# Shipboard unmanned helicopter: product brief

**Who needs it, and why**
- A naval research office wants to show that an unmanned helicopter can land itself on a small ship's moving deck with a search radar aboard.
- Crews must fly it soon. Development time belongs to the landing, not to new engines or electronics.

**Product**
- An unmanned helicopter with coaxial rotors; 3 a year.
- Premium: performance and delivery date come before price.

**Targets**
- Payload 150 kg; take-off mass 1,100 kg with fuel and payload.
- 1.5 hours' flight on the ship's turbine fuel (F-44). No petrol is allowed aboard.
- Rotor circle within 7 m. With the blades off it passes a hangar door 2.5 m wide and 3.3 m high.
- Lands at 2.5 m/s sink and 1 m/s sideways drift, on a deck tilted up to 7 degrees.
- Can be steered in yaw with the engine stopped.
- Payload mounts hold at 3 g.
- Works from -20 to 40 °C, in rain and salt spray.
- One button on deck stops the engine and holds the controls. A monitoring fault must not stop the engine in flight.

**Supplied equipment to fit**
- Radar antenna: 70 kg, 520 x 760 x 90 mm, looking down, on four M10 screws in a 400 mm square.
- Two radar cabinets: 44 and 36 kg, each 300 x 260 x 260 mm, on four M6 screws at 120 x 200 mm.
- The radar takes 850 W at 28 V DC.
- Landing target for the ship's tracker: 276 mm across, 126 mm high, 6 kg, with a clear view below the nose.

**Making it**
- We are an aircraft prototype firm with composites, grinding, welding, sheet metal, machining, gear cutting, printing and moulding. Suppliers cover castings, forgings, extrusions, heat treatment and electronics.

**Design reasoning**

**Lift and power**

I start with the hover. At 1,100 kg the rotors lift 10.8 kN. The brief allows a 7 m circle, and I take 6.1 m, which leaves 450 mm all round. The disc is 29.2 m², so the ideal hover power is 10.8 kN x 12.3 m/s = 133 kW. Real rotors need perhaps 1.4 times that. Ship's fuel rules out a petrol engine, and a diesel of this power would eat the payload. I buy a free-turbine turboshaft of 270 kW, which gives 430 N m at 6,000 rpm.

Each rotor has two blades on a see-saw hub. Three blades with separate flap hinges would run more smoothly, but each needs its own hinge and damper, twice over. On a see-saw the pull of one blade passes straight across to the other. A blade of about 12 kg centred near 1.6 m pulls 12 x 1.6 x 63.8² = 78 kN. Two M20 bolts in double shear hold it at 78,000 / (4 x 314) = 62 MPa. From there the pull goes through an aluminium fork and grip into a roller thrust bearing on a 42CrMo4 spindle. The spindle's M35 thread sees about 100 MPa before bending, so its fatigue life has to be worked out before flight. The blades are glass-fibre laminate cured round foam cores in a closed mould, because their taper and twist suit a mould even at this volume.

The rotors are 760 mm apart and their tip fittings would meet if both tipped by 6.6 degrees. Rubber stops end the teeter at 5.5 degrees, which leaves 115 mm between the tip fittings before the blades bend. That bending has to be worked out, and may push the rotors further apart.

**Two opposite shafts from one engine**

An epicyclic stage could drive both rotors, but its two output torques differ by the input torque. With a 2,400 rpm input that is 430 x 2.5 = 1,075 N m, which the yaw control would have to hold all the time. One bevel pinion between two facing wheels gives equal and opposite speeds, so two like rotors take nearly equal torques. A 20:50 spur stage comes first, then 17:67, so 6,000 rpm becomes 609 rpm and each rotor gets about 2,120 N m.

At the teeth's mean radius of 158 mm that is 13.4 kN on each wheel. A roller bearing between the two wheel hubs takes most of these forces close to the teeth. A sprag freewheel lets the rotors overrun a stopped engine.

The gears are 16MnCr5, case hardened. Bores and bearing seats are ground, but the tooth flanks stay as cut, which costs noise and life. How much life must be calculated, and may call for ground flanks. The main case is sand-cast A356 with an 8 mm wall round a 388 mm bore. Cut from a block, most of the metal would become chips. Machining is limited to its top, foot and nose and two oil ports.

**Steering both rotors without wires in the mast**

A swashplate under the lower rotor takes three servos. A second one between the rotors follows it through three transfer rods. The upper one lies upside down, so that its ball turns with the shaft it slides on and only the rolling bearing sees the 1,218 rpm between the rotors.

I estimate 150 N m to twist a blade. The horn's arm is 130 x sin 65° = 118 mm, so each link carries 1.3 kN. All four blades together ask 1.7 kN of each servo in collective. In the worst cyclic case one servo sees 3.4 kN. The servos are rated at 3 kN and peak at 4.5 kN, so that case is for short times only. If flight asks for it longer, stronger servos are needed; that is still to be worked out.

For yaw I could give the two rotors different collective pitch. That works under power, but it fades and then reverses in a descent with the engine stopped. Small drag flaps at the blade tips keep their sense. A rod inside the hollow mast moves 20 mm up to open the lower rotor's flaps, or 20 mm down for the upper ones. A tungsten weight shuts each flap. I expect 350 N m of yaw, still to be measured.

**Landing on a moving deck**

Legs that only splay would have to spread a long way. For 120 mm of sink each sole would slide about 310 mm outward. So each foot stands on its own upright oleo of 10 kN and 120 mm. Four of them absorb 4.8 kJ.

Drift is a separate motion. Each side's leg frame swings out by up to 12 degrees about two hinges, against two diagonal damper struts preloaded to 6 kN. The feet tilt 20 degrees on ball joints, so 8 are left for the deck when the legs are fully out.

The legs are 60 x 5 tube in S355. I estimate 255 MPa in a leg and 270 in its beam under a hard fore-and-aft landing, to be confirmed by a drop test.

**Frame, fuel and heat**

The frame is welded S355 tube. It is heavier than a riveted aluminium one, but sawn tube, laser-cut plate and a welding jig are enough for three aircraft a year. The take-off mass, checked below, overrules that choice. Four posts carry the gearbox on M16 screws in a 400 mm square. The engine is screwed to the gearbox, and its nose sits in two rubber bushes that give to its growth.

One tank behind the mast, centred 500 mm aft, would shift the balance by 180 x 500 / 1,210 = 74 mm as it emptied. Two tanks beside the mast, 40 mm aft of it, shift it by 6 mm. They hold 180 kg in all and are welded from 5052 sheet.

The exhausts pass just ahead of the tanks, so each tank has a stainless shield. The pipe clears it by 50 mm and its flange by 30 mm. That place needs a temperature test. With the tanks 20 mm further forward, the flange would clear the shield by only about 10 mm.

**Wiring and the stop button**

A 150 A starter-generator and a battery feed the 28 V bus. Radar 31 A, avionics 12 A, oil pump and fan 4 A and the servos' 45 A peak come to 92 A. Looms lie in rubber combs between the longerons, and no wire crosses into a rotor.

The button has one contact for the fuel valve and one for the servo supply, whose loss drops the servo brakes in. The monitor can close only the fuel, and only while two diagonal feet bear weight.

**Building and servicing it**

The fuel pump, legs and feet go on the painted frame first. Gearbox and engine are joined on the bench and lowered in as one. Swashplates and hubs then stack from above. Intake, exhausts, tanks and equipment are fitted round them, and the blades come last. Two bolts and a flap cable free a blade.

**Check against the brief**

- Payload 150 kg: met on space and fixings, with 70 + 44 + 36 kg on the M10 and M6 patterns asked for.
- Landing target: it hangs on a 238 mm post under the nose, 430 mm above the deck. Its view past the front legs is to be tested.
- Take-off mass 1,100 kg: missed. I estimate 1,210 kg, mostly because of the steel frame and bought equipment. It needs a riveted aluminium frame, at a cost in time, and a weight list for the rest of the 110 kg and for what the brake and longer oleos add.
- Power at that mass: 153 kW ideal, some 195 to 220 kW real, of 270. At 40 °C thin air asks 4% more and the turbine gives less, so its maker must state its hot-day power. To be tested.
- 1.5 hours: to be tested. At 0.5 kg/kWh and 220 kW, 180 kg lasts 1.6 hours.
- Rotor circle: met, 6.1 m, or 6.2 m with the tip flaps open.
- Hangar door: met, 2.18 m of 2.5 over the exhausts and at most 3.08 m of 3.3 high, with the yaw rod up and the oleos fully extended. Oleos with 100 mm more stroke make it 3.18 m, which leaves 120 mm for a wider rotor gap.
- Sink of 2.5 m/s: missed on a tilted deck, to be tested on a level one. There it is 3.8 kJ at 1,210 kg against 4.8, if the rotors still carry the weight. On a deck tilted sideways by 7 degrees, two feet touch 180 mm before the others. That is more than their stroke, and those two absorb only 2.4 kJ. On a diagonal tilt one foot touches 180 / 1.41 = 128 mm before the next two, so the stroke must be at least (3.8 + 2 x 10 x 0.128) / (3 x 10) = 0.21 m. Oleos of 0.22 m add 100 mm in height. Fully out, their rods would stand 0.25 m out of a guide of 60 mm. A drag of 5 kN on the foot then bends a 32 mm rod with 1.2 kN m, or 380 MPa, and loads the legs and their beams more too. Guides, rods, legs and beams have to be worked out for this, and a drop test on that tilt must prove them.
- Drift of 1 m/s: 0.6 kJ against at least 2 x 6 kN x 0.06 m = 0.7 kJ. But two feet at 10 kN also push the legs out, which adds up to 2 x 10 x 0.04 = 0.8 kJ. The struts must then average 12 kN of their 15, and their damping has to be set for that. To be tested.
- Deck tilt of 7 degrees: the feet allow 8. Tipping over is to be tested.
- Yaw with the engine stopped: to be tested.
- Payload at 3 g: 4.4 kN, or 1.1 kN on each M10 if all of it hung there. The payload plate and the rack are to be load tested.
- Cold, heat, rain and salt: to be tested. The blackened steel in the hubs will need oiling at sea, and oil alone is poor cover for parts that carry the blades. A coating against salt must be chosen before release.
- Stop button and monitor: met by the circuit, to be proved before flight, but missed by the button's place under the rotors. It must move outside their circle, on a link whose loss stops nothing in flight and shows at the button.
- Price: not costed. The delivery date isn't planned yet either.

There is no rotor brake, so after a stop the crew must wait for the blades to run down. The lower tips can dip to head height, so a brake must be worked out and added, one that cannot bite in flight.

Open points, not yet in the model that follows; all hold up its release:
- brake and stop button
- oleos
- rotor gap and frame
- coating of the hubs' steel against salt

design.py (build123d, millimetres) builds the pieces and their assembly, and ends with product, the parts list, where each made piece names the folder of its shop programs. Its other words: bodies: what moves as one, the first standing still; joins: how the copies of a body hold; joints: a tree, each at 0 in the pose drawn; stops: copies that meet at the end of a range; loops: pins that close a linkage; couples: gears, screws, belts and cables; followers: pushed along until they touch; cables: drawn only; order: each copy with the way it comes from, and how far; show: about six seconds of the product at work; yearly: how many are made in a year; spec: the ratings, loads, sizes and flows of such a product; drives: what moves each axis; tools: tool points with their payload; balances: it walks, flies, swims or balances; tolerances: datums, sizes and fits that matter, by piece. Part 1 of 6:

FILE: design.py
import math
from contextlib import contextmanager

from build123d import *


# Main heights above the deck
ENGINE_Z, PINION_Z = 1285, 1425
LOWER_SWASH_Z, LOWER_ROTOR_Z, UPPER_SWASH_Z, UPPER_ROTOR_Z, TOP_Z = 1852, 1985, 2420, 2745, 2960
PLAY, TIGHT, JOURNAL, LEAD_IN = 0.06, 0.03, 0.015, 0.5  # running clearance, press fit and k5 bearing seat, all on the shaft; chamfer of turned edges
MAST_JOURNAL = 0.02  # m5: a seat of the hollow mast is so much larger than the inner ring that turns with it
HOUSED = 0.02  # N7: a bore is so much smaller than the outer ring that is pressed into it
SHRUNK = 0.07  # H6/s6: a hub, ground and put on hot, is so much smaller than its shaft
NIP = 0.1  # a clamped bearing ring stands so much proud of its seat
# Bought bushes, seals, keys and dowels are drawn at their nominal size; their own tolerance makes them tight
# Pins that turn with the rotors sit in holes that are reamed smaller by TIGHT

# Fasteners: pitch, clearance hole, cap screw head, hexagon across flats, bolt head height, nut height
PITCH = {3: 0.5, 4: 0.7, 5: 0.8, 6: 1, 8: 1.25, 10: 1.5, 12: 1.75, 16: 2, 20: 2.5}
CLEAR = {3: 3.4, 4: 4.5, 5: 5.5, 6: 6.6, 8: 9, 10: 11, 12: 13.5, 16: 17.5}
CAP_HEAD = {3: 5.5, 4: 7, 5: 8.5, 6: 10, 8: 13, 10: 16, 12: 18, 16: 24}
FLATS = {4: 7, 6: 10, 8: 13, 10: 16, 12: 18, 16: 24, 20: 30}
BOLT_HEAD = {6: 4, 8: 5.3, 10: 6.4, 12: 7.5, 16: 10, 20: 12.5}
NUT_HEIGHT = {4: 3.2, 6: 5.2, 8: 6.8, 10: 8.4, 12: 10.8, 16: 14.8, 20: 18}
JAM_HEIGHT = {6: 3.2, 8: 4}
BUTTON_HEAD = {3: (5.7, 1.65), 4: (7.6, 2.2), 5: (9.5, 2.75), 6: (10.5, 3.3), 8: (14, 4.4)}

# Welded frame
BEAM_Z, BEAM_WIDE, BEAM_HIGH, TUBE, TUBE_WALL, BRACE, BRACE_WALL, LUG, TRAY = 830, 40, 60, 40, 2.5, 30, 2, 6, 8
LEG_BEAM_WIDE, BEAM_WALL, RAIL_WALL, POST_WALL, STAY_WALL = 80, 8, 5, 4, 2.5
HOT_CORNER, FACING = 1.5, 2  # leg beams, longerons and posts are hot-finished, with corners of 1.5 walls; the post heads are faced after welding
DOUBLER, DOUBLER_WALL = 50, 4  # hot-finished too; under the longerons they carry the struts' pull from each strut beam to its leg beam
NOSE_Y, TAIL_Y, LEG_BEAM, STRUT_BEAM, POST_HEAD, BRACE_RISE = -1000, 1090, 650, 330, 36, 330
BELLY_Z, RAIL_Z, FLOOR_Z = BEAM_Z - BEAM_HIGH / 2, BEAM_Z + BEAM_HIGH / 2, BEAM_Z + BEAM_HIGH / 2 + TUBE
PAYLOAD_SQUARE, PAYLOAD_PLATE, NOSE_PLATE, TRACKER_Y, ENGINE_MOUNT = 400, 10, 6, -775, (-640, 1060)
# Bonded rubber bushes carry the engine's nose and give to its growth: bore, sleeve, outside, length of rubber and of sleeve
ENGINE_BUSH, ENGINE_BOSS, ENGINE_PAD = (12.2, 20, 40, 30, 36), 50, 168
# Rack
RACK_HALF, RACK_FRONT, RACK_HEIGHT, RACK_SHEET, RACK_FLANGE, SHELF_FLANGE, UNIT_X = 380, 780, 640, 2, 40, 25, 185
RACK_FLOOR, FLOOR_FLANGE = 4, 32  # it carries the side walls out from the longerons
SIDE_BOX_Y, SIDE_BOX_Z, RADIO_Z, RECORDER_DROP = 1120, (1340, 1195), 1035, 16
# Loom combs: the lane across the frame and the diameter of each cable
COMB, LOOM_LIFT = (356, 32, 20), 20
LANES = {"generator": (-165, 16), "starboard pickup": (-148, 5), "starboard gauge": (-137, 5), "cooler": (-126, 7), "oil gauge": (-115, 5), "governor": (-104, 7), "starboard front foot": (-92, 4),
         "ignition": (-82, 7), "starboard rear foot": (-67, 4), "antenna": (-50, 12), "transmitter": (-14, 10), "chip plug": (0, 5), "processor": (14, 8), "power box": (60, 9),
         "tracker": (92, 6), "port rear foot": (104, 4), "port front foot": (114, 4), "port gauge": (128, 5), "port pickup": (139, 5), "pump": (150, 6), "battery": (166, 14)}
# Landing gear. Each foot stands on an upright oleo: 4 x 10 kN over 120 mm take the 3.8 kJ of a landing at 2.5 m/s, and the soles need not slide.
# In a sideways drift each side swings out about the line through its two hinges, against its diagonal struts.
# Fore and aft it stands by bending: 10 kN on one foot, or on all four with a drag of half that, give 255 MPa in a leg and 270 in its beam.
GEAR_Y, HINGE_X, HINGE_Y, FOOT_Y, STRUT_Y, LEG_LEAN, LEG_SWING = -65, 620, 220, 745, 640, 11, 12
LEG_D, LEG_WALL, TIE_D, TIE_WALL, FORK_DROP, FORK_WIDE, FORK_LONG, TOP_TIE_DROP = 60, 5, 40, 2, 84, 64, 116, 52
KNUCKLE_D, KNUCKLE_FLAT, KNUCKLE_BASE, KNUCKLE_TOP, TIE_Z, LEG_SEAT = 92, 32, 54, 206, 90, 157  # heights above the foot's ball
OLEO_THREAD, OLEO_ROD, OLEO_GLAND, OLEO_TOP, OLEO_STROKE, OLEO_LEFT, STUD_SHOULDER = 50, 32, 46, 236, 120, 20, 26  # at rest 20 of the stroke are left
FOOT_D, FOOT_BALL, FOOT_BALL_Z, FOOT_TILT, SOLE, EYE_REACH, STRUT_TOP, STRUT_CASE = 296, 40, 62, 20, 8, 62, (290, 770), 400

# Gears: 50/20 x 67/17 = 9.85, so 6000 rpm of the engine give 609 rpm of each rotor
# The flanks are left as cut and hardened, where an aircraft's gears have them ground
SPUR_MODULE, INPUT_TEETH, SPUR_TEETH, SPUR_BACKLASH = 4, 20, 50, 0.15
BEVEL_MODULE, PINION_TEETH, WHEEL_TEETH, BEVEL_SHIFT, BEVEL_BACKLASH = 5.5, 17, 67, 0.3, 0.2
TOE, HEEL = 132, 184  # the bevel teeth lie between these radii of the wheels
SPUR_CENTRES = PINION_Z - ENGINE_Z
LOWER_AZIMUTH, UPPER_AZIMUTH = 270 - 47 * 360 / WHEEL_TEETH, 270 - 29.5 * 360 / WHEEL_TEETH  # both wheels in mesh

# Gearbox, z from the bevels' apex
CASE_BORE, CASE_WALL, CASE_TOP, CASE_FOOT, CASE_FLANGE, NOSE_FACE, NOSE_D, CARTRIDGE_D = 388, 8, 101, -147, 460, 232, 172, 112
COVER_TOP, COVER_PCD, MAST_PCD, SUMP_PCD, NOSE_PCD, GUIDE_PCD, POST_XY = 121, 430, 194, 198, 144, 126, 200
SEAL_CIRCLE, SEAL_CORD, SPIGOT_CORD, GUIDE_CORD, GASKET, SQUEEZE = 403, 3, 2.5, 1.5, 0.5, 0.2
FOOT_SPIGOT, SUMP_SPIGOT, MAST_SPIGOT, GUIDE_SPIGOT, YAW_SEAL = 170, 140, 160, 110, (20, 28, 5)
WHEEL_BACK, WHEEL_WEB, WHEEL_BORE, WHEEL_PCD, HUB_FLANGE = -76, -58, 200, 232, -92
INNER_TUBE = (60.3, 15)  # the inner shaft is ground from this tube
INNER_SHAFT, INNER_BORE, OUTER_BORE = 60, INNER_TUBE[0] - 2 * INNER_TUBE[1], 63
# Ground seats of both mast bearings and the steady bearing (m5) and of the head bearing (k5)
MAST_SEAT, STEADY_SEAT, HEAD_SEAT = 90 + MAST_JOURNAL, 80 + MAST_JOURNAL, INNER_SHAFT + JOURNAL
SEAT_LIMITS = {90: (0.013, 0.028), 80: (0.011, 0.024), 60: (0.002, 0.015)}  # ISO 286, by the bearing's bore
MAST_THREAD, MAST_THREAD_FROM, MAST_THREAD_TO, FOOT_SEAT_FROM, FOOT_SHOULDER = 90, 129, 152, -122, -100  # each ring nut's thread ends just inside its bearing
OUTER_SHAFT, STEADY_STEP = 79.9, 311  # above its seat the outer shaft lets the steady bearing pass freely
UPPER_MAST, HEAD_SEAT_FROM, MAST_STEP = 59.9, 655, 668  # above its seat the inner shaft lets the head bearing pass freely
INTERSHAFT, INTERSHAFT_TRACK, INTERSHAFT_Z = (80, 125, 22), 91.5, -6  # between the two wheel hubs; 9.4 kN at 1218 rpm give it 10,000 hours
SHAFT_FOOT, MAST_HOUSING_TOP, GUIDE_TOP, GUIDE_D, SUMP_FLOOR = -143, 315, 478, 90, -253
FOOT_BEARING_Z, MAST_BEARING_Z, STEADY_Z = -124, 107, 295
# Input stage, measured forward from the mast
TUB_BACK, TUB_FLOOR, TUB_FACE, LID_FACE, SPUR_FROM, SPUR_TO = 244, 256, 322, 356, 274, 314
TUB_RADIUS, TUB_CHIN, TUB_WALL, ENGINE_PCD, ENGINE_FLANGE, LID_FLANGE, ENGINE_PILOT = 124, 100, 16, 280, 310, 14, 100
TAPER_BACKS, TAPER_WIDTH, INPUT_ENDS = (211.75, 246.25), 21.75, (255, 395)
# Oil: four jets give 17 l/min at 2.5 bar to the mast bearing, the intershaft bearing, the pinion and the spur mesh; sump and spur case are scavenged
MAST_JET_Z, MAST_JET_ANGLE, NOSE_JET_Z, SPUR_PORT_Z, PINION_JET = 215, 120, 216, 292, 50.5
REAR_JET_Z, REAR_JET_RISE, JET_BOSS = -30, 9, (32, 8)
DRAINS, DRAIN_FLUTE, DRAIN_HOLE, DRAIN_Z = range(30, 360, 60), 20, 12, -134  # from the case's floor past the foot bearing into the sump
# Keys of 42CrMo4: width, height, length; at full power their flanks bear 360 MPa at most
HUB_KEY_SIZE, MAST_KEY_SIZE, SPUR_KEY_SIZE, INPUT_KEY_SIZE = (18, 11, 90), (20, 12, 63), (14, 9, 40), (12, 8, 32)
HUB_TOP, MAST_COLLAR, HUB_KEYWAY, MAST_KEYWAY, SPUR_KEYWAY = INTERSHAFT_Z + INTERSHAFT[2], 41, (18, 34.4), (20, 49.9), (14, 28.8)  # DIN 6885: width, and floor from the axis

# Rotor heads: x along the blade, z from the blade axis
# The tip flaps would meet at 6.6 degrees of teeter each; on the rotors' stops 115 are left between them
UNDERSLING, TEETER, PRECONE, BLADE_PITCH, FEATHER = 45, 5.5, 1, 8, 16  # pitch runs from -8 to 24
TEETER_PIN, TRUNNION_HALF, TRUNNION_X, TRUNNION_Y, CAP_PCD = 25, 30, 55, 58, 96
TEETER_STOP, STOP_BORE, STOP_D = 20, 102, 112  # a rubber tyre on each driver, which the yoke's window meets
# Six splines clock each trunnion and take the torque at 90 MPa; the teeter pins reach into the shaft and take only the lift
SPLINES, SPLINE_WIDTH, SPLINE_DEPTH, SPLINE_LAND, PIN_HOLE = (0, 45, 135, 180, 225, 315), 12, 4, 6, 25.1
YOKE_WINDOW, YOKE_CHEEK, YOKE_END, YOKE_HALF, BUSH_FLANGE = 64, 74, 124, 36, 2.4
GRIP_FROM, GRIP_TO, GRIP_D, GRIP_PCD, GRIP_LAND = 140, 294, 84, 102, (161, 215)
FEATHER_BEARING, OUTBOARD_BEARING, THRUST_WASHERS, BACKING = (40, 68, 21), (35, 72, 27), (13, 6), 10
SPINDLE_FLATS, SPINDLE_COLLAR, SPINDLE_FILLET, SPINDLE_NUT, SPINDLE_LOCK_X = 55, 135, 3, (35, 52, 18), 115
SPINDLE_STEP = GRIP_LAND[1] + sum(THRUST_WASHERS)
SPINDLE_NUT_X = SPINDLE_STEP + BACKING + OUTBOARD_BEARING[2]
FORK_BASE, FORK_END, FORK_HALF, FORK_TANG = 320, 408, 62, 14
HORN_X, HORN_FLAT, ROD_CIRCLE, HORN_ANGLE = 188, 35, 130, 65
# Blades
BLADE_ROOT, BLOCK_END, TONGUE_FROM, BLADE_END, RIB_END, TIP_RADIUS = 328, 444, 2950, 3000, 3048, 3050
BLADE_BOLT_X, BLADE_BOLT_GAP, BLADE_BOLT, ROOT_THICK, TIP_TWIST = 376, 80, 20.2, 40, -2.5
# Lay-up in glass-epoxy: nose and spar caps of rovings along the span, with +-45 degree cloth between them at the bolts; web and five plies of skin at +-45 degrees
SKIN, BOND, WEB, TRAILING_EDGE, CABLE_TUBE, WEIGHT_D = 1.2, 0.1, 4, 14, 6, 14
# Radius, chord, thickness, nose ahead of the feathering axis, twist, front and back of the spar's hollow, spar cap
BLADE_ROWS = [
    (BLADE_ROOT, 160, ROOT_THICK, 73, 0, 61, -61, 5), (BLOCK_END, 160, ROOT_THICK, 73, 0, 61, -61, 5),
    (720, 330, 42, 82, 6, 69, -18, 6), (728, 330, 42, 82, 6, 56, -18, 6), (1835, 248, 32, 62, 1.8, 37, -17, 5.5),
    (TONGUE_FROM, 165, 22, 42, TIP_TWIST, 17, -17, 5), (BLADE_END, 165, 22, 42, TIP_TWIST, 17, -17, 5),
]
WEIGHT_ENDS = ((732, 66, 4.8), (BLADE_END, 25.5, -1.2))  # the nose weight brings the balance to 24 to 26% of the chord
TRIM_Y, TRIM_THREAD, TRIM_DEPTH, TRIM_LENGTH = -57, 10, 30, 15  # a screwed weight in each tip, changed in length to balance the rotor
# Tip flaps, measured from their pivot. The weight ahead of it outweighs the vane: at 609 rpm it shuts the flap with 2.4 N m and keeps the
# cable taut. Of the cable's 20 mm, 14.6 turn the eye and the rest stretches it, 3 before the flap lifts; two open flaps brake their rotor by 350 N m
FLAP_PIVOT, FLAP_EYE, FLAP_WEIGHT_AT, FLAP_WEIGHT, FLAP_VANE, FLAP_OPEN, FLAP_LUG = (3036, -11), (5, 14), (6, 31), 12, (8, 52, 60), 60, 8

# Swashplates and links: z from the ball's centre
COLLECTIVE, CYCLIC, SERVO_STROKE = 14.5, 9, 35  # 14.5 mm give 7 degrees of pitch
SWASH_BALL, SWASH_SEAT, SEAT_HALF, SWASH_RIM, RING_HALF, ARM_DROP = 112, 124, 14, 119, 12, 34
SEAT_SLIT = 5  # each acetal seat is an open ring, so that it cannot shrink on to its ball in the cold
SWASH_BEARING = (150, 176, 13)
INNER_CLAMP_PCD, OUTER_CLAMP_PCD, CLAMP = 137, 194, 4
TRIAD, FIXED_SCISSOR, PITCH_PADS = (90, 210, 330), 170, (90, 270)
BALL_D, BALL_WIDTH, EYE_D, EYE_WIDTH, ROD_END_LENGTH, LINK_D, LINK_GAP = 19, 22, 28, 8, 42, 14, 25
LINK_FLATS, FINE_PITCH = 13, 1  # a pitch link has M8 at its foot and M8 x 1 at its head: a turn of it tracks the blade by 0.12 degrees
SCISSOR, LONG_SCISSOR, SCISSOR_HALF, ANCHOR_PIN, COLLAR_FLAT = 80, 180, 10, 29, 52
FORK_GAP, SHOULDER, SHOULDER_THREAD = BALL_WIDTH / 2 + 0.1, 30, 11  # ISO 7379, 8 x 30 with M6
NEAR_FACE, FAR_FACE = SHOULDER - FORK_GAP, -FORK_GAP - SHOULDER_THREAD
SCISSOR_EYE = SWASH_RIM + 24
LOWER_COLLAR_Z, UPPER_DRIVER_Z, BRACKET_R, BRACKET_HEIGHT = 1918, 2527, 150, 130
DOG_SCREWS, DOG, DOG_HOLE, DOG_SCREW = (120, 240), (5.5, 4), (5.6, 4.5), 20  # ISO 4028, M8: their points enter the shaft, and so set a driver's height and phase
SERVO_R, SERVO_HEIGHT, SERVO_EYE, RAM_D = ROD_CIRCLE + BALL_WIDTH / 2 + 7, 130, 184, 20
# Yaw control
YAW_TRAVEL, YAW_ROD, YAW_PIN, YAW_PIN_Z, SWIVEL_Z, YAW_RING_Z = 20, 15, 8, 2298, 1238, 2320
YAW_SLOT = 2 * YAW_TRAVEL + YAW_PIN + 0.2
ROD_SEAL, PLUG_HEIGHT, SLEEVE_SKIRT = (15, 23, 5), 25, 2252  # a sealed plug shuts the mast just below the pin's slots, which the sleeve always covers
SWIVEL_BEARING, SWIVEL_THREAD, ROD_GUIDE_Z = (15, 35, 11), 45, 1780
GUIDE_ROD, GUIDE_HEAD, GUIDE_ROD_X, MAST_CAP_HEIGHT, CAP_FLANGE, LIFTER, CABLE_X = 14, 14, 52, 62, 12, 8, 68
# The guide rods turn the yaw ring, and through its scissor the middle ring. Each end is a stud, tightened against a shoulder
GUIDE_NECK, GUIDE_PLAY, GUIDE_THREAD, GUIDE_STUD, GUIDE_UNDERCUT, GUIDE_FLATS = 12, 0.1, 8, 11.5, (6.4, 3), (12, 8)
CRANK_X, TOP_CAP, CRANK_TOE, CRANK_EYE, TOE_R = 58, 16, (-34, 10), (40, 12), 7
# Droop stops: at rest they hang down and hold the upper rotor level; from 40 rpm they fly out
DROOP_PIVOT, DROOP_THICK, DROOP_EYE, DROOP_GAP, DROOP_SWING, EAR = (86, 9), 10, 7, 1.5, 80, 30

# Engine and intake, measured forward from the mast
FIREWALL, ENGINE_FRONT, INTAKE_FACE, INTAKE_D, INTAKE_SHEET, LIP_RADIUS, LIP_DEPTH, INTAKE_MOUTH = 1, 820, 1065, 550, 2, 58, 75, 400
SCREEN_PCD, SCREEN_SLOTS, SCREEN, GENERATOR_D, GENERATOR_END, GROMMET = 416, (118, 139, 160, 181), 4, 180, 1060, 24
# Exhausts, measured along the pipe from the centre plane
EXHAUST_Y, EXHAUST_Z, EXHAUST_SLOPE, EXHAUST_FLANGE, PIPE_D, TAIL_D, PIPE_WALL = -490, 1445, 26, 480, 150, 172, 1.5
PIPE_END, TAIL_FROM, TAIL_END, EXHAUST_PCD, TAIL_RING, STAY_LUG, STAY_ROOT, STAY_TIP = 1040, 960, 1170, 172, 3, 10, (110, 1515), (1110, 120)
TAIL_PLAY, TAIL_SLOT = 0.9, (12, 26)  # the stay holds the tail; the hot pipe grows 8 into it, on two rings, and a tab in the slot keeps it from turning
# Tanks
TANK_X, TANK_Y, TANK_SIZE, TANK_CORNER, TANK_SHEET, TANK_END, FILLER = 470, 40, (460, 780, 345), 40, 2, 3, (135, -290)
GAUGE_Z, NECK_TOP, CAP_GASKET = 90, 107, 2
# Each tank drains into a pot under its floor, between two baffles: 3 litres are left at 10 degrees nose down
POT_Y, POT_D, POT_HOLE, POT_DEPTH, OUTLET_DROP, BAFFLE_GAP, BAFFLE_CORNER = -123, 76, 60.4, 52, 20, 110, 46
# A stainless heat shield, bright at the back, stands on four posts between each tank and its exhaust, and reaches over the tank's edge
SHIELD, SHIELD_POST, SHIELD_ROOF, SHIELD_RISE, SHIELD_BEND, SHIELD_HOLE, GAUGE_HOLE = 1, (14, 16), 70, 14, 2, 8, 66
ANGLE, FILLER_HOLE, VENT_D, VENT_RISE, VENT_BEND, VENT_ANGLE, VENT_TAIL = (50, 4, 300), 50.4, 10, 95, 25, 150, 20
TANK_Z, FUEL_LEVEL = RAIL_Z + ANGLE[1], 320

# Equipment
BATTERY_Y, BATTERY_Z, RADAR_SIZE, TRACKER_POST, TRACKER_TUBE = -805, 1000, (520, 760, 90), 238, (58, 90)
BOX_SIZE, BOX_WALL, BOX_BASE, BOX_LID, LID_GASKET, LID_POSTS = (160, 100, 118.8), 4, 6, 3, (6, 4), {4: 30, 1: 110}
BOARD_SIZE, BOARD_X, BOARD_HOLE, BOARD_THICK, BOARD_LIFT, BOARD_PITCH = (128, 86), -10, (59, 38), 1.6, 10, 25
# Plugs on each board: screw terminal or JST XH, poles, place of pin 1, angle of the row
PLUG_EDGE, PLUG_ROW, TERMINAL_PITCH, XH_PITCH = 56.5, -37.5, 5.08, 2.5
PLUGS = {
    "drive": {"28 V": ("screw", 2, PLUG_EDGE, 21, 90), "motor": ("screw", 3, PLUG_EDGE, -TERMINAL_PITCH, 90), "brake": ("XH", 2, PLUG_EDGE, -26, 90),
              "sensors": ("XH", 8, -34, PLUG_ROW, 0), "CAN": ("XH", 7, -58.5, -16, 90)},
    "monitor": {"28 V": ("XH", 2, PLUG_EDGE + 1, 24, 90), "CAN": ("XH", 5, -58.5, -8, 90), "gauges": ("XH", 7, -30, PLUG_ROW, 0), "leg switches": ("XH", 5, 2, PLUG_ROW, 0),
                "speed pickups": ("XH", 4, PLUG_EDGE + 1, -4, 90), "governor and stop relay": ("XH", 4, PLUG_EDGE + 1, -26, 90)},
    "power": {"28 V": ("screw", 2, 34, -35.5, 0), **{load: ("screw", 2, PLUG_EDGE, 13 * k - 18, 90) for k, load in enumerate(("computer", "inertial", "radio", "monitor"))},
              **{load: ("screw", 2, 22 - 16 * k, 35.5, 180) for k, load in enumerate(("servo stop", "servo contactor", "fuel stop", "fuel pump and valve"))}, "monitor's stop": ("XH", 2, 4, -10, 0)},
}


# ---------------------------------------------------------------- features

FLIP = Rot(180, 0, 0)
ON_FLOOR, HANGING = (Align.CENTER, Align.CENTER, Align.MIN), (Align.CENTER, Align.CENTER, Align.MAX)


def sin(degrees):
    return math.sin(math.radians(degrees))


def cos(degrees):
    return math.cos(math.radians(degrees))


def tan(degrees):
    return math.tan(math.radians(degrees))


def facing(point, normal, x_dir=None):
    """A place at point whose z runs along normal."""
    return Plane(point, x_dir=x_dir, z_dir=normal).location


def bolt_circle(diameter, count, z, start=0, down=False):
    """Evenly spaced places on a face that looks up, or down."""
    return [Rot(0, 0, start + 360 * k / count) * Pos(diameter / 2, 0, z) * (FLIP if down else Pos()) for k in range(count)]


def radial(radius, z, *angles):
    """Places on a cylinder that look outward, with x up."""
    return [Rot(0, 0, angle) * facing((radius, 0, z), (1, 0, 0), (0, 0, 1)) for angle in angles]


def corners(x, y, z, down=False):
    return [Pos(a * x, b * y, z) * (FLIP if down else Pos()) for a in (-1, 1) for b in (-1, 1)]


def sunk(places, depth):
    return [place * Pos(0, 0, -depth) for place in places]


def turned(*points, lead=LEAD_IN, mode=Mode.ADD):
    """Revolves a half section (radius, z) about z, with its square outside corners chamfered."""
    ring, outline = [Vector(p) for p in points], []
    trios = list(zip(ring[-1:] + ring[:-1], ring, ring[1:] + ring[:1]))
    sense = sum(b.cross(c).Z for _, b, c in trios)
    for a, b, c in trios:
        before, after = (b - a).normalized(), (c - b).normalized()
        square = abs(before.dot(after)) < 1e-6 and before.cross(after).Z * sense > 0
        if lead and square and b.X > 0 and min((b - a).length, (c - b).length) > 3 * lead:
            outline += [b - before * lead, b + after * lead]
        else:
            outline.append(b)
    with BuildSketch(Plane.XZ) as half:
        Polygon(*[(p.X, p.Y) for p in outline[:: 1 if sense > 0 else -1]], align=None)
    revolve(half.sketch, Axis.Z, mode=mode)


def disc(diameter, low, high, at=Pos(), mode=Mode.ADD):
    with Locations(at * Pos(0, 0, low)):
        Cylinder(diameter / 2, high - low, align=ON_FLOOR, mode=mode)


def block(xs, ys, zs, radius=0, at=Pos(), mode=Mode.ADD):
    """A box between the given limits, with its upright corners rounded."""
    with BuildSketch(Plane(at * Pos(sum(xs) / 2, sum(ys) / 2, zs[0]))) as outline:
        if radius:
            RectangleRounded(xs[1] - xs[0], ys[1] - ys[0], radius)
        else:
            Rectangle(xs[1] - xs[0], ys[1] - ys[0])
    extrude(outline.sketch, zs[1] - zs[0], mode=mode)


def prism(points, low, high, radius=0, plane=Plane.XY, mode=Mode.ADD):
    """A polygon on plane, with rounded corners, extruded from low to high."""
    sense = sum(a[0] * b[1] - a[1] * b[0] for a, b in zip(points, [*points[1:], points[0]]))
    with BuildSketch(plane.offset(low)) as outline:
        Polygon(*points[:: 1 if sense > 0 else -1], align=None)
        if radius:
            fillet(outline.vertices(), radius)
    extrude(outline.sketch, high - low, mode=mode)


def lobes(a, radius_a, b, radius_b, low, high, plane=Plane.XY, mode=Mode.ADD):
    """Two circles and their tangents, extruded from low to high."""
    a, b = Vector(a), Vector(b)
    way, angle = (b - a).normalized(), math.degrees(math.acos((radius_a - radius_b) / (b - a).length))
    left, right = way.rotate(Axis.Z, angle), way.rotate(Axis.Z, -angle)
    with BuildSketch(plane.offset(low)) as outline:
        with BuildLine():
            ThreePointArc(a + left * radius_a, a - way * radius_a, a + right * radius_a)
            Line(a + right * radius_a, b + right * radius_b)
            ThreePointArc(b + right * radius_b, b + way * radius_b, b + left * radius_b)
            Line(b + left * radius_b, a + left * radius_a)
        make_face()
    extrude(outline.sketch, high - low, dir=plane.z_dir, mode=mode)


def drilled(places, diameter, depth, lead=0):
    """Holes into a face; lead chamfers their mouths."""
    with Locations(*places):
        Cylinder(diameter / 2, depth, align=HANGING, mode=Mode.SUBTRACT)
        if lead:
            Cone(diameter / 2, diameter / 2 + lead, lead, align=HANGING, mode=Mode.SUBTRACT)


def tapped(places, size, depth):
    """Blind threads, with the core hole two pitches deeper."""
    drilled(places, size, depth)
    drilled(places, round(size - PITCH[size] + 0.01, 1), depth + 2 * PITCH[size])


def hexagon(flats, low, high, mode=Mode.ADD):
    with BuildSketch(Plane.XY.offset(low)) as outline:
        RegularPolygon(flats / 2, 6, major_radius=False)
    extrude(outline.sketch, high - low, mode=mode)


def key_seat(place, width, length, depth):
    """A round-ended DIN 6885 keyway along the place's x."""
    with BuildSketch(Plane(place * Pos(0, 0, 1))) as outline:
        SlotOverall(length, width)
    extrude(outline.sketch, -depth - 1, mode=Mode.SUBTRACT)


def keyway(width, floor, low, high):
    """Broached through a hub, on +x."""
    block((0, floor), (-width / 2, width / 2), (low, high), mode=Mode.SUBTRACT)


def o_ring_seat(place, bore, cord):
    """A recess at a bore's mouth, which the spigot and its flange close: it squeezes the cord by a fifth."""
    drilled([place], bore + 1.6 * cord, 1.4 * cord)


def make_ring(bore, outside, height, lead=LEAD_IN):
    with BuildPart() as ring:
        turned((bore / 2, 0), (outside / 2, 0), (outside / 2, height), (bore / 2, height), lead=lead)
    return ring.part


# ---------------------------------------------------------------- standard parts


def make_cap_screw(size, length):
    with BuildPart() as screw:
        head, tip = CAP_HEAD[size] / 2, min(0.6, size * 0.12)
        turned((0, -length), (size / 2 - tip, -length), (size / 2, tip - length), (size / 2, 0), (head, 0), (head, size * 0.9), (head - size * 0.1, size), (0, size), lead=0)
        hexagon(size * 0.78, size * 0.45, size, Mode.SUBTRACT)
    return screw.part


def make_bolt(size, length):
    with BuildPart() as bolt:
        turned((0, -length), (size / 2 - 0.6, -length), (size / 2, 0.6 - length), (size / 2, 0), (0, 0), lead=0)
        hexagon(FLATS[size], 0, BOLT_HEAD[size])
    return bolt.part


def make_button_screw(size, length):
    with BuildPart() as screw:
        head, height = BUTTON_HEAD[size]
        turned((0, -length), (size / 2, -length), (size / 2, 0), (head / 2, 0), (head / 2, height * 0.2), (head * 0.38, height * 0.7), (head * 0.24, height), (0, height), lead=0)
        hexagon(size * 0.62, height * 0.35, height, Mode.SUBTRACT)
    return screw.part


def make_set_screw(size, length):
    with BuildPart() as screw:
        turned((0, -length), (size / 2 - 0.6, -length), (size / 2, 0.6 - length), (size / 2, 0), (0, 0), lead=0)
        hexagon(size / 2, -size / 2, 0, Mode.SUBTRACT)
    return screw.part


def make_dog_screw():
    with BuildPart() as screw:
        point, neck = DOG[0] / 2, DOG[1] - DOG_SCREW
        turned((0, -DOG_SCREW), (point, -DOG_SCREW), (point, neck), (3.3, neck), (4, neck + 0.7), (4, 0), (0, 0), lead=0.3)
        hexagon(4, -4, 0, Mode.SUBTRACT)
    return screw.part


def make_lock_nut(size):
    with BuildPart() as nut:
        hexagon(FLATS[size], 0, NUT_HEIGHT[size])
        disc(FLATS[size] * 0.9, 0, NUT_HEIGHT[size] + 0.3 * size)
        disc(size, 0, 2 * size, mode=Mode.SUBTRACT)
    return nut.part


def make_jam_nut(size):
    with BuildPart() as nut:
        hexagon(FLATS[size], 0, JAM_HEIGHT[size])
        disc(size, 0, size, mode=Mode.SUBTRACT)
    return nut.part


def make_dowel(diameter, length):
    with BuildPart() as pin:
        turned((0, 0), (diameter / 2, 0), (diameter / 2, length), (0, length), lead=diameter / 10)
    return pin.part


def make_ring_nut(thread, outside, height):
    """DIN 981, with four slots for a hook spanner."""
    with BuildPart() as nut:
        turned((thread / 2, 0), (outside / 2 - height / 4, 0), (outside / 2, height / 3), (outside / 2, height), (thread / 2, height), lead=0)
        with PolarLocations(outside / 2, 4):
            Box(outside / 16, outside / 10, 3 * height, mode=Mode.SUBTRACT)
    return nut.part


def make_key(width, height, length):
    with BuildPart() as key:
        with BuildSketch():
            SlotOverall(length, width)
        extrude(amount=height)
    return key.part


def make_inner_ring(bore, outside, width):
    with BuildPart() as ring:
        wall = (outside - bore) / 2
        turned((bore / 2, 0), (bore / 2 + wall * 0.3, 0), (bore / 2 + wall * 0.3, width), (bore / 2, width), lead=0.3)
        with Locations((0, 0, width / 2)):
            Torus((bore + outside) / 4, min(wall, width) * 0.3)
    return ring.part


def make_outer_ring(bore, outside, width):
    with BuildPart() as ring:
        wall = (outside - bore) / 2
        turned((outside / 2 - wall * 0.3, 0), (outside / 2, 0), (outside / 2, width), (outside / 2 - wall * 0.3, width), lead=0.3)
        with Locations((0, 0, width / 2)):
            Torus((bore + outside) / 4, min(wall, width) * 0.3 + PLAY, mode=Mode.SUBTRACT)
    return ring.part


def make_shaft_seal(bore, outside, width):
    """DIN 3760; the air side lies on z = 0."""
    with BuildPart() as seal:
        inner, outer = bore / 2, outside / 2
        turned((inner + 2, 0), (outer, 0), (outer, width), (outer - 2, width), (outer - 2, 2), (inner + 3.5, 2), (inner + 3.5, width - 1), (inner + 1, width - 1), (inner, width - 2), (inner, width - 3), lead=0)
    return seal.part


def make_rod_seal(bore, outside, width):
    """A U-cup with its heel on z = 0; each lip is pressed back by 0.3."""
    with BuildPart() as seal:
        inner, outer = bore / 2, outside / 2
        turned((inner + 0.2, 0), (outer - 0.2, 0), (outer + 0.3, width - 1), (outer - 0.5, width), (inner + 2.8, width), (inner + 2, width / 2), (inner + 1.2, width), (inner + 0.5, width), (inner - 0.3, width - 1), lead=0)
    return seal.part


def make_flanged_bush(bore, outside, length, flange, thickness):
    with BuildPart() as bush:
        turned((bore / 2, thickness), (flange / 2, thickness), (flange / 2, 0), (outside / 2, 0), (outside / 2, -length), (bore / 2, -length), lead=0.3)
    return bush.part


def make_o_ring(bore, cord):
    with BuildPart() as ring:
        Torus((bore + cord) / 2, cord / 2)
    return ring.part


def make_stud_fitting(thread, length, flats, diameter, height, bore=0):
    """A sensor, plug or nipple that screws into a wall."""
    with BuildPart() as fitting:
        turned((0, -length), (thread / 2, -length), (thread / 2, 0), (diameter / 2, 0), (diameter / 2, height), (0, height))
        hexagon(flats, 0, 7)
        if bore:
            disc(bore, -length, height, mode=Mode.SUBTRACT)
    return fitting.part


# ---------------------------------------------------------------- frame

ACROSS, LENGTHWISE = facing((0, 0, 0), (1, 0, 0), (0, 1, 0)), facing((0, 0, 0), (0, 1, 0), (1, 0, 0))
PAYLOAD_BOLTS = corners(PAYLOAD_SQUARE / 2, PAYLOAD_SQUARE / 2, 0, down=True)
PUMP_SCREWS = [Pos(0, GEAR_Y, PAYLOAD_PLATE) * place for place in corners(70, 72, 0)]
TRACKER_SCREWS = bolt_circle(74, 4, 0, 45)
COOLER_SCREWS = [Pos(0, -915, 0) * place for place in corners(130, 55, 0)]
BATTERY_SCREWS = corners(40, 60, 0)
TANK_BOLT_X, SLEEVE = (300, 520), 16
BOSSES = {-1: ("Front hinge boss", LEG_BEAM_WIDE + 4), 1: ("Rear hinge boss", LEG_BEAM_WIDE + 1)}  # the front one locates the leg frame, the rear one lets it float
UNIT_SCREWS = corners(60, 100, 0)
RADIO_SCREWS = corners(60, 58, 0)
RECORDER_SCREWS = [Pos(x, 0, 0) for x in (190, 270)]
BREAKER_SCREWS = corners(170, 60, 0)


def box_tube(wide, high, wall, low, top, corner=2):
    block((-wide / 2, wide / 2), (-high / 2, high / 2), (low, top), corner * wall)
    block((wall - wide / 2, wide / 2 - wall), (wall - high / 2, high / 2 - wall), (low, top), (corner - 1) * wall, mode=Mode.SUBTRACT)


def mitre_ends(length, angle):
    """Two cuts through the axis at 0 and length, rising with x; parallel, unless angle is a pair."""
    for z, keep, slope in zip((0, length), (Keep.TOP, Keep.BOTTOM), angle if isinstance(angle, tuple) else (angle, angle)):
        split(bisect_by=Plane((0, 0, z), z_dir=(-sin(slope), 0, cos(slope))), keep=keep)


def slant(start, end, normal):
    """Place, length and mitre of a tube from start to end, between two faces square to normal."""
    line, normal = Vector(end) - Vector(start), Vector(normal)
    lean = line.normalized() * line.normalized().dot(normal) - normal
    return facing(start, line, lean), round(line.length, 2), round(line.get_angle(normal), 2)


def make_square_tube(length, size=TUBE, mitre=0):
    with BuildPart() as tube:
        box_tube(size, size, TUBE_WALL if size == TUBE else BRACE_WALL, -size, length + size)
        mitre_ends(length, mitre)
    return tube.part


def make_round_tube(diameter, wall, length, mitre=0):
    with BuildPart() as tube:
        disc(diameter, -diameter, length + diameter)
        disc(diameter - 2 * wall, -diameter, length + diameter, mode=Mode.SUBTRACT)
        mitre_ends(length, mitre)
    return tube.part


def make_longeron():
    with BuildPart() as longeron:
        box_tube(TUBE, TUBE, RAIL_WALL, 0, TAIL_Y - NOSE_Y, HOT_CORNER)
    return longeron.part


def make_longeron_doubler():
    with BuildPart() as doubler:
        box_tube(DOUBLER, DOUBLER, DOUBLER_WALL, 0, DOUBLER_LENGTH, HOT_CORNER)
    return doubler.part


def make_pylon_post():
    with BuildPart() as post:
        box_tube(TUBE, TUBE, POST_WALL, 0, POST_LENGTH, HOT_CORNER)
    return post.part


def make_strut_beam():
    with BuildPart() as beam:
        box_tube(BEAM_WIDE, BEAM_HIGH, TUBE_WALL, -STRUT_BEAM, STRUT_BEAM)
    return beam.part


def make_leg_beam():
    with BuildPart() as beam:
        box_tube(LEG_BEAM_WIDE, BEAM_HIGH, BEAM_WALL, -LEG_BEAM, LEG_BEAM, HOT_CORNER)
        for side in (1, -1):
            drilled(radial(LEG_BEAM_WIDE / 2, side * HINGE_X, 0), 32.2, LEG_BEAM_WIDE)
            drilled([radial(LEG_BEAM_WIDE / 2, side * x, 0)[0] for x in TANK_BOLT_X], SLEEVE + 0.2, LEG_BEAM_WIDE)
    return beam.part


def make_post_head():
    with BuildPart() as head:
        block((-TUBE / 2, TUBE / 2), (-TUBE / 2, TUBE / 2), (0, POST_HEAD), 2 * TUBE_WALL)
        drilled([Pos(0, 0, POST_HEAD)], 16, POST_HEAD)
    return head.part


def make_payload_plate():
    with BuildPart() as plate:
        block((-240, 240), (GEAR_Y - HINGE_Y - 30, 240), (0, PAYLOAD_PLATE), 25)
        for x in (-145, 145):
            block((x - 45, x + 45), (-235, 105), (0, PAYLOAD_PLATE), 25, mode=Mode.SUBTRACT)
        drilled(PAYLOAD_BOLTS, 10, PAYLOAD_PLATE)
        drilled(PUMP_SCREWS, 6, PAYLOAD_PLATE)
    return plate.part


def make_nose_plate():
    with BuildPart() as plate:
        block((-228, 228), (NOSE_Y, GEAR_Y - STRUT_Y + 28), (0, NOSE_PLATE), 15)
        drilled([Pos(0, TRACKER_Y, NOSE_PLATE) * place for place in TRACKER_SCREWS], CLEAR[6], NOSE_PLATE)
        drilled([Pos(0, TRACKER_Y, NOSE_PLATE)], 40, NOSE_PLATE)
        drilled(sunk(COOLER_SCREWS, -NOSE_PLATE), CLEAR[8], NOSE_PLATE)
    return plate.part


def make_strut_lug():
    with BuildPart() as lug:
        rise = BEAM_Z + 10 - STRUT_TOP[1]
        prism([(-19, -19), (19, -19), (32, rise), (-32, rise)], 0, LUG, 12)
        drilled([Pos(0, 0, LUG)], 12.2, LUG)
    return lug.part


def make_engine_lug():
    with BuildPart() as lug:
        drop = ENGINE_MOUNT[1] - RAIL_Z - 8
        prism([(-50, -drop), (50, -drop), (38, 38), (-38, 38)], 0, LUG, 14)
        drilled([Pos(0, 0, LUG)], ENGINE_BOSS + 0.4, LUG)
    return lug.part


def make_battery_plate():
    with BuildPart() as plate:
        block((-62, 62), (RAIL_Z + 8 - BATTERY_Z, 84), (0, LUG), 12)
        drilled(sunk(BATTERY_SCREWS, -LUG), CLEAR[8], LUG)
    return plate.part


def make_breaker_plate():
    with BuildPart() as plate:
        block((-POST_XY - 10, POST_XY + 10), (-115, 115), (0, TRAY), 12)
        block((-100, 100), (-70, 70), (0, TRAY), 25, mode=Mode.SUBTRACT)
        drilled(sunk(BREAKER_SCREWS, -TRAY), 6, TRAY)
    return plate.part


def channel(width, flanges, length, sheet):
    """Folded from sheet with an inside radius of one thickness: the web lies on z = 0, the flanges rise, y is along the folds."""
    half, (left, right) = width / 2, flanges
    with BuildSketch(Plane.XZ) as section:
        Polygon((-half, left), (-half, 0), (half, 0), (half, right), (half - sheet, right), (half - sheet, sheet), (sheet - half, sheet), (sheet - half, left), align=None)
        fillet(section.vertices().filter_by(lambda v: abs(v.Y) < 0.01), 2 * sheet)
        fillet(section.vertices().filter_by(lambda v: abs(v.Y - sheet) < 0.01), sheet)
    extrude(section.sketch, length / 2, both=True)


RACK_DEPTH = TAIL_Y - RACK_FRONT
SHELF_WIDTH, SHELF_LENGTH = RACK_DEPTH - 4 * RACK_SHEET, 2 * (RACK_HALF - RACK_SHEET)
SHELF_HOLES = [(place.position.Y, x + place.position.X) for x in (-UNIT_X, UNIT_X) for place in UNIT_SCREWS]
AERIAL_HOLES = [(-100, -245), (-100, 245)]


def make_rack_side():
    with BuildPart() as side:
        channel(RACK_DEPTH, (RACK_FLANGE, RACK_FLANGE), RACK_HEIGHT, RACK_SHEET)
    return side.part


def make_rack_shelf(sheet, flange):
    with BuildPart() as shelf:
        channel(SHELF_WIDTH, (flange, flange), SHELF_LENGTH, sheet)
        drilled([Pos(x, y, sheet) for x, y in SHELF_HOLES], CLEAR[6], sheet)
    return shelf.part


def make_rack_top():
    with BuildPart() as top:
        channel(SHELF_WIDTH, (SHELF_FLANGE, SHELF_FLANGE), SHELF_LENGTH, RACK_SHEET)
        drilled([Pos(x, y, RACK_SHEET) for x, y in AERIAL_HOLES], CLEAR[8], RACK_SHEET)
        drilled([facing((-SHELF_WIDTH / 2, place.position.X, RECORDER_DROP), (-1, 0, 0)) for place in RECORDER_SCREWS], CLEAR[6], RACK_SHEET)
    return top.part


def make_side_tray():
    with BuildPart() as tray:
        block((-90, 90), (RADIO_Z - 80, SIDE_BOX_Z[0] + 80), (0, TRAY), 15)
        drilled([Pos(0, z, TRAY) * place for z in SIDE_BOX_Z for place in BOX_FEET], 6, TRAY)
        drilled([Pos(0, RADIO_Z, TRAY) * place for place in RADIO_SCREWS], 6, TRAY)
    return tray.part


def make_loom_comb():
    """Each cable is pressed down through a narrow throat into its own eye."""
    with BuildPart() as comb:
        length, height, thick = COMB
        with BuildSketch():
            Rectangle(length, height, align=(Align.CENTER, Align.MIN))
            for x, diameter in LANES.values():
                with Locations((x, LOOM_LIFT)):
                    Circle(diameter / 2, mode=Mode.SUBTRACT)
                    Rectangle(0.6 * diameter, height, align=(Align.CENTER, Align.MIN), mode=Mode.SUBTRACT)
        extrude(amount=thick)
    return comb.part


# ---------------------------------------------------------------- landing gear, in the plane of one side's legs

LEG_RISE = BEAM_Z - FOOT_BALL_Z - LEG_SEAT
FOOT_X = HINGE_X + LEG_RISE * tan(LEG_LEAN)
LEG_TOP, LEG_BOTTOM = Vector(0, HINGE_Y, -FORK_DROP), Vector(0, FOOT_Y - KNUCKLE_FLAT, -LEG_RISE / cos(LEG_LEAN))
EYE_POST = LEG_TOP + (LEG_BOTTOM - LEG_TOP) * ((STRUT_Y - HINGE_Y) / (LEG_BOTTOM.Y - HINGE_Y))
LEG_PLACE, LEG_LENGTH, LEG_MITRE = slant(LEG_BOTTOM, LEG_TOP, (0, 0, 1))
LEG_MITRES = (round(LEG_MITRE - 90, 2), LEG_MITRE)  # to the knuckle's side, and to the fork's foot
TIE_LENGTH, TOP_TIE_LENGTH = 2 * (FOOT_Y - KNUCKLE_FLAT), 2 * HINGE_Y - FORK_LONG
FOOT_SCREWS = bolt_circle(64, 4, FOOT_BALL_Z + 7)


def strut_length(swing):
    eye = (Pos(HINGE_X, 0, BEAM_Z) * Rot(0, -LEG_LEAN - swing, 0) * Pos(-EYE_REACH, 0, EYE_POST.Z)).position
    return math.hypot(eye.X - STRUT_TOP[0], eye.Z - STRUT_TOP[1])


STRUT_LENGTH = strut_length(0)
STRUT_STROKE = strut_length(LEG_SWING) - STRUT_LENGTH


def make_leg():
    with BuildPart() as leg:
        add(make_round_tube(LEG_D, LEG_WALL, LEG_LENGTH, LEG_MITRES))
        drilled(radial(LEG_D / 2, (EYE_POST - LEG_BOTTOM).length, 90), 25, LEG_D)
    return leg.part


def make_leg_fork():
    with BuildPart() as fork:
        with BuildSketch(Plane.XZ):
            Circle(FORK_WIDE / 2)
            Rectangle(FORK_WIDE, FORK_DROP, align=(Align.CENTER, Align.MAX))
        extrude(amount=FORK_LONG / 2, both=True)
        gap = LEG_BEAM_WIDE / 2 + 4.2
        block((-gap, gap), (-52, 60), (-40, 40), 8.5, ACROSS, Mode.SUBTRACT)
        drilled([facing((0, FORK_LONG / 2, 0), (0, 1, 0))], 16.2, FORK_LONG)
    return fork.part

def make_knuckle():
    """Upright, with z from the foot's ball: the oleo screws in from below, leg and tie meet the flat on +x."""
    with BuildPart() as knuckle:
        outer, bore, land = KNUCKLE_D / 2, OLEO_THREAD / 2, KNUCKLE_BASE + OLEO_THREAD + 5
        turned((bore, KNUCKLE_BASE), (outer - 9, KNUCKLE_BASE), (outer, KNUCKLE_BASE + 9), (outer, KNUCKLE_TOP), (bore + 1, KNUCKLE_TOP), (bore + 1, land), (bore, land))
        block((KNUCKLE_FLAT, outer), (-outer, outer), (KNUCKLE_BASE, KNUCKLE_TOP), mode=Mode.SUBTRACT)
    return knuckle.part


def make_foot_oleo():
    """Its piston stops on the gland and on the head."""
    with BuildPart() as oleo:
        body, cavity, rod = OLEO_THREAD / 2, OLEO_GLAND + 40, OLEO_ROD / 2 + PLAY
        turned((rod, OLEO_GLAND), (body, OLEO_GLAND), (body, KNUCKLE_BASE + OLEO_THREAD), (body - 1, KNUCKLE_BASE + OLEO_THREAD), (body - 1, OLEO_TOP), (0, OLEO_TOP),
               (0, cavity + 20 + OLEO_STROKE), (20, cavity + 20 + OLEO_STROKE), (20, cavity), (rod, cavity))
        hexagon(55, OLEO_GLAND, KNUCKLE_BASE)
        disc(2 * rod, OLEO_GLAND, cavity, mode=Mode.SUBTRACT)
    return oleo.part


def make_foot_oleo_rod():
    with BuildPart() as rod:
        piston = OLEO_GLAND + 40 + OLEO_STROKE - OLEO_LEFT
        turned((0, STUD_SHOULDER), (OLEO_ROD / 2, STUD_SHOULDER), (OLEO_ROD / 2, piston), (20 - PLAY, piston), (20 - PLAY, piston + 20), (0, piston + 20))
        drilled([Pos(0, 0, STUD_SHOULDER) * FLIP], 20, 30)
    return rod.part


def make_eye_post_blank():
    with BuildPart() as blank:
        turned((0, -LEG_D / 2 - 4), (12.4, -LEG_D / 2 - 4), (12.4, LEG_D / 2 + 3), (22, 40), (22, EYE_REACH + 16), (0, EYE_REACH + 16))
    return blank.part


def make_eye_post():
    """Welded through the leg; z from the leg's axis."""
    with BuildPart() as post:
        add(make_eye_post_blank())
        block((-30, 30), (-8.2, 8.2), (EYE_REACH - 19, EYE_REACH + 20), mode=Mode.SUBTRACT)
        for side in (1, -1):
            block((-30, 30), sorted((side * 17, side * 30)), (EYE_REACH - 19, EYE_REACH + 20), mode=Mode.SUBTRACT)
        drilled([facing((0, 17, EYE_REACH), (0, 1, 0))], 12.1, 34)
    return post.part


def make_ball_stud():
    with BuildPart() as stud:
        Sphere(FOOT_BALL / 2 - PLAY)
        turned((0, 0), (13, 0), (13, STUD_SHOULDER), (10, STUD_SHOULDER), (10, STUD_SHOULDER + 26), (0, STUD_SHOULDER + 26))
        drilled(radial(13, STUD_SHOULDER - 5.5, 0), 5, 26)  # for a tommy bar
        disc(FOOT_BALL, -FOOT_BALL, -18, mode=Mode.SUBTRACT)
    return stud.part


def make_foot():
    with BuildPart() as foot:
        rim = FOOT_D / 2
        turned((8, 34), (40, 34), (rim - 38, SOLE), (rim, SOLE), (rim, SOLE + 12), (rim - 26, SOLE + 18), (44, FOOT_BALL_Z), (8, FOOT_BALL_Z))
        with Locations((0, 0, FOOT_BALL_Z)):
            Sphere(FOOT_BALL / 2, mode=Mode.SUBTRACT)
        tapped(sunk(FOOT_SCREWS, 7), 6, 15)
    return foot.part


def make_foot_cap():
    with BuildPart() as cap:
        turned((0, FOOT_BALL_Z), (43, FOOT_BALL_Z), (43, FOOT_BALL_Z + 5), (41, FOOT_BALL_Z + 7), (0, FOOT_BALL_Z + 7))
        with Locations((0, 0, FOOT_BALL_Z)):
            Sphere(FOOT_BALL / 2, mode=Mode.SUBTRACT)
        drilled(FOOT_SCREWS, CLEAR[6], 7)
    return cap.part


def make_strut_cylinder():
    """Its eye at the origin, with the pin along y; the piston stops on the gland."""
    with BuildPart() as strut:
        turned((0, 12), (11, 12), (17, 30), (17, STRUT_CASE - 40), (21, STRUT_CASE - 36), (21, STRUT_CASE), (9 + PLAY, STRUT_CASE), (9 + PLAY, STRUT_CASE - 50), (13, STRUT_CASE - 50),
               (13, STRUT_CASE - 70 - STRUT_STROKE), (0, STRUT_CASE - 70 - STRUT_STROKE))
        disc(30, -19.8, 19.8, Rot(90, 0, 0))
        drilled([facing((0, 20, 0), (0, 1, 0))], 12.1, 40)
    return strut.part


def make_strut_rod():
    with BuildPart() as rod:
        piston = STRUT_CASE - 70 - STRUT_STROKE
        turned((0, piston), (13 - PLAY, piston), (13 - PLAY, piston + 20), (9, piston + 20), (9, STRUT_LENGTH - 50), (7.5, STRUT_LENGTH - 46), (7.5, STRUT_LENGTH - 8), (0, STRUT_LENGTH - 8))
        disc(28, -8, 8, Pos(0, 0, STRUT_LENGTH) * Rot(90, 0, 0))
        drilled([facing((0, 10, STRUT_LENGTH), (0, 1, 0))], 12.1, 20)
    return rod.part


# ---------------------------------------------------------------- gearbox

NOSE = facing((0, 0, 0), (0, -1, 0), (0, 0, 1))  # z along the pinion shaft, x up
INPUT = Pos(-SPUR_CENTRES, 0, 0)  # the engine's axis, in that frame
COVER_SCREWS = bolt_circle(COVER_PCD, 6, COVER_TOP)
MAST_SCREWS = bolt_circle(MAST_PCD, 6, COVER_TOP + 14)
GUIDE_SCREWS = bolt_circle(GUIDE_PCD, 6, MAST_HOUSING_TOP + 14, 30)
SUMP_SCREWS = bolt_circle(SUMP_PCD, 6, CASE_FOOT - 24, down=True)
NOSE_SCREWS = bolt_circle(NOSE_PCD, 6, TUB_FLOOR, 30)
WHEEL_SCREWS = bolt_circle(WHEEL_PCD, 12, WHEEL_WEB, 15)
HUB_SCREWS = radial(43, -25, 90, 270)
LID_SCREWS = [Rot(0, 0, a) * Pos(TUB_RADIUS - TUB_WALL / 2, 0, LID_FACE) for a in (0, 45, 90, 270, 315)]
LID_SCREWS += [INPUT * Rot(0, 0, a) * Pos(TUB_CHIN - TUB_WALL / 2, 0, LID_FACE) for a in (120, 180, 240)]
LID_DOWELS = [Rot(0, 0, a) * Pos(TUB_RADIUS - TUB_WALL / 2, 0, TUB_FACE) for a in (22, 292)]
ENGINE_SCREWS = [Rot(0, 0, 65 + 46 * k) * Pos(ENGINE_PCD / 2, 0, LID_FACE - LID_FLANGE) * FLIP for k in range(6)]  # from behind, beside the spur case
PICKUPS = [Rot(0, 0, a) * Pos(SPUR_MODULE * SPUR_TEETH / 2 - 4, 0, LID_FACE) for a in (25, -25)]
BREATHER = Pos(0, -170, COVER_TOP)
MAST_JET, NOSE_JET = radial(72, MAST_JET_Z, 0)[0], radial(NOSE_D / 2, NOSE_JET_Z, 180)[0]
REAR_JET = Rot(0, 0, 90) * facing((CASE_BORE / 2 + CASE_WALL, 0, REAR_JET_Z), (cos(REAR_JET_RISE), 0, -sin(REAR_JET_RISE)), (0, 1, 0)) * Pos(0, 0, JET_BOSS[1] + 1)
TUB_TAPER = math.degrees(math.asin((TUB_RADIUS - TUB_CHIN) / SPUR_CENTRES))
MESH = SPUR_MODULE * SPUR_TEETH / 2
SPUR_JET = Pos(-MESH, 0, 0) * radial(TUB_RADIUS - MESH * sin(TUB_TAPER), SPUR_PORT_Z, -90 - TUB_TAPER)[0]
SPUR_DRAIN = INPUT * radial(TUB_CHIN, SPUR_PORT_Z, 180)[0]
CASE_FACE = TUB_FACE - GASKET * (1 - SQUEEZE)
SUMP_PORTS = radial(68, SUMP_FLOOR + 30, 270, 90)
YAW_SERVO_TURN = Rot(0, 0, 45)
YAW_SERVO_SCREWS = [YAW_SERVO_TURN * place for place in corners(26, 42, SUMP_FLOOR, down=True)]


def flank_angle(teeth, module, shift, backlash, radius):
    """Half the angle of a 20 degree involute tooth at that radius, in radians."""
    pitch, pressure = teeth * module / 2, math.radians(20)
    here = math.acos(min(pitch * math.cos(pressure) / radius, 1))
    thickness = module * (math.pi / 2 + 2 * shift * math.tan(pressure)) - backlash
    return thickness / (2 * pitch) + math.tan(pressure) - pressure - math.tan(here) + here


def root_fillet(teeth, angle):
    """Radius, and angle from the tooth's middle, of what the hob's rounded corner leaves where it touches at that angle."""
    pitch, depth, corner = teeth * SPUR_MODULE / 2, SPUR_MODULE, SPUR_MODULE / 4
    x, y = depth * tan(angle) + corner * sin(angle), pitch - depth - corner * cos(angle)
    rolled = (depth * tan(angle) - 0.155 * SPUR_MODULE - SPUR_BACKLASH / 2) / pitch
    return math.hypot(x, y), 180 / teeth - math.degrees(math.atan2(x, y) - rolled)


def spur_teeth(teeth, low, high):
    """A toothed disc with a tooth on +x."""
    pitch = teeth * SPUR_MODULE / 2
    flank = [(r, math.degrees(flank_angle(teeth, SPUR_MODULE, 0, SPUR_BACKLASH, r))) for r in (pitch + k * SPUR_MODULE for k in (-0.3, 0, 0.5, 1))]
    root = [root_fillet(teeth, angle) for angle in (0, 50, 70)]
    edges = []
    for k in range(teeth):
        rise, fall = ([Vector(r, 0, low).rotate(Axis.Z, k * 360 / teeth + side * a) for r, a in (*root, *flank)] for side in (-1, 1))
        edges += [Edge.make_three_point_arc(*points[n : n + 3]) for points in (rise, fall) for n in (0, 2, 4)]
        edges += [Edge.make_line(rise[-1], fall[-1]), Edge.make_line(fall[0], rise[0].rotate(Axis.Z, 360 / teeth))]
    extrude(Face(Wire(edges)), high - low, dir=(0, 0, 1))


def bevel_cone(teeth):
    """Pitch angle, cone distance and tip angle of the pinion or the wheel."""
    mate, shift = (WHEEL_TEETH, BEVEL_SHIFT) if teeth == PINION_TEETH else (PINION_TEETH, -BEVEL_SHIFT)
    angle, distance = math.degrees(math.atan2(teeth, mate)), BEVEL_MODULE * math.hypot(teeth, mate) / 2
    return angle, distance, angle + math.degrees(math.atan((1 + shift) * BEVEL_MODULE / distance))
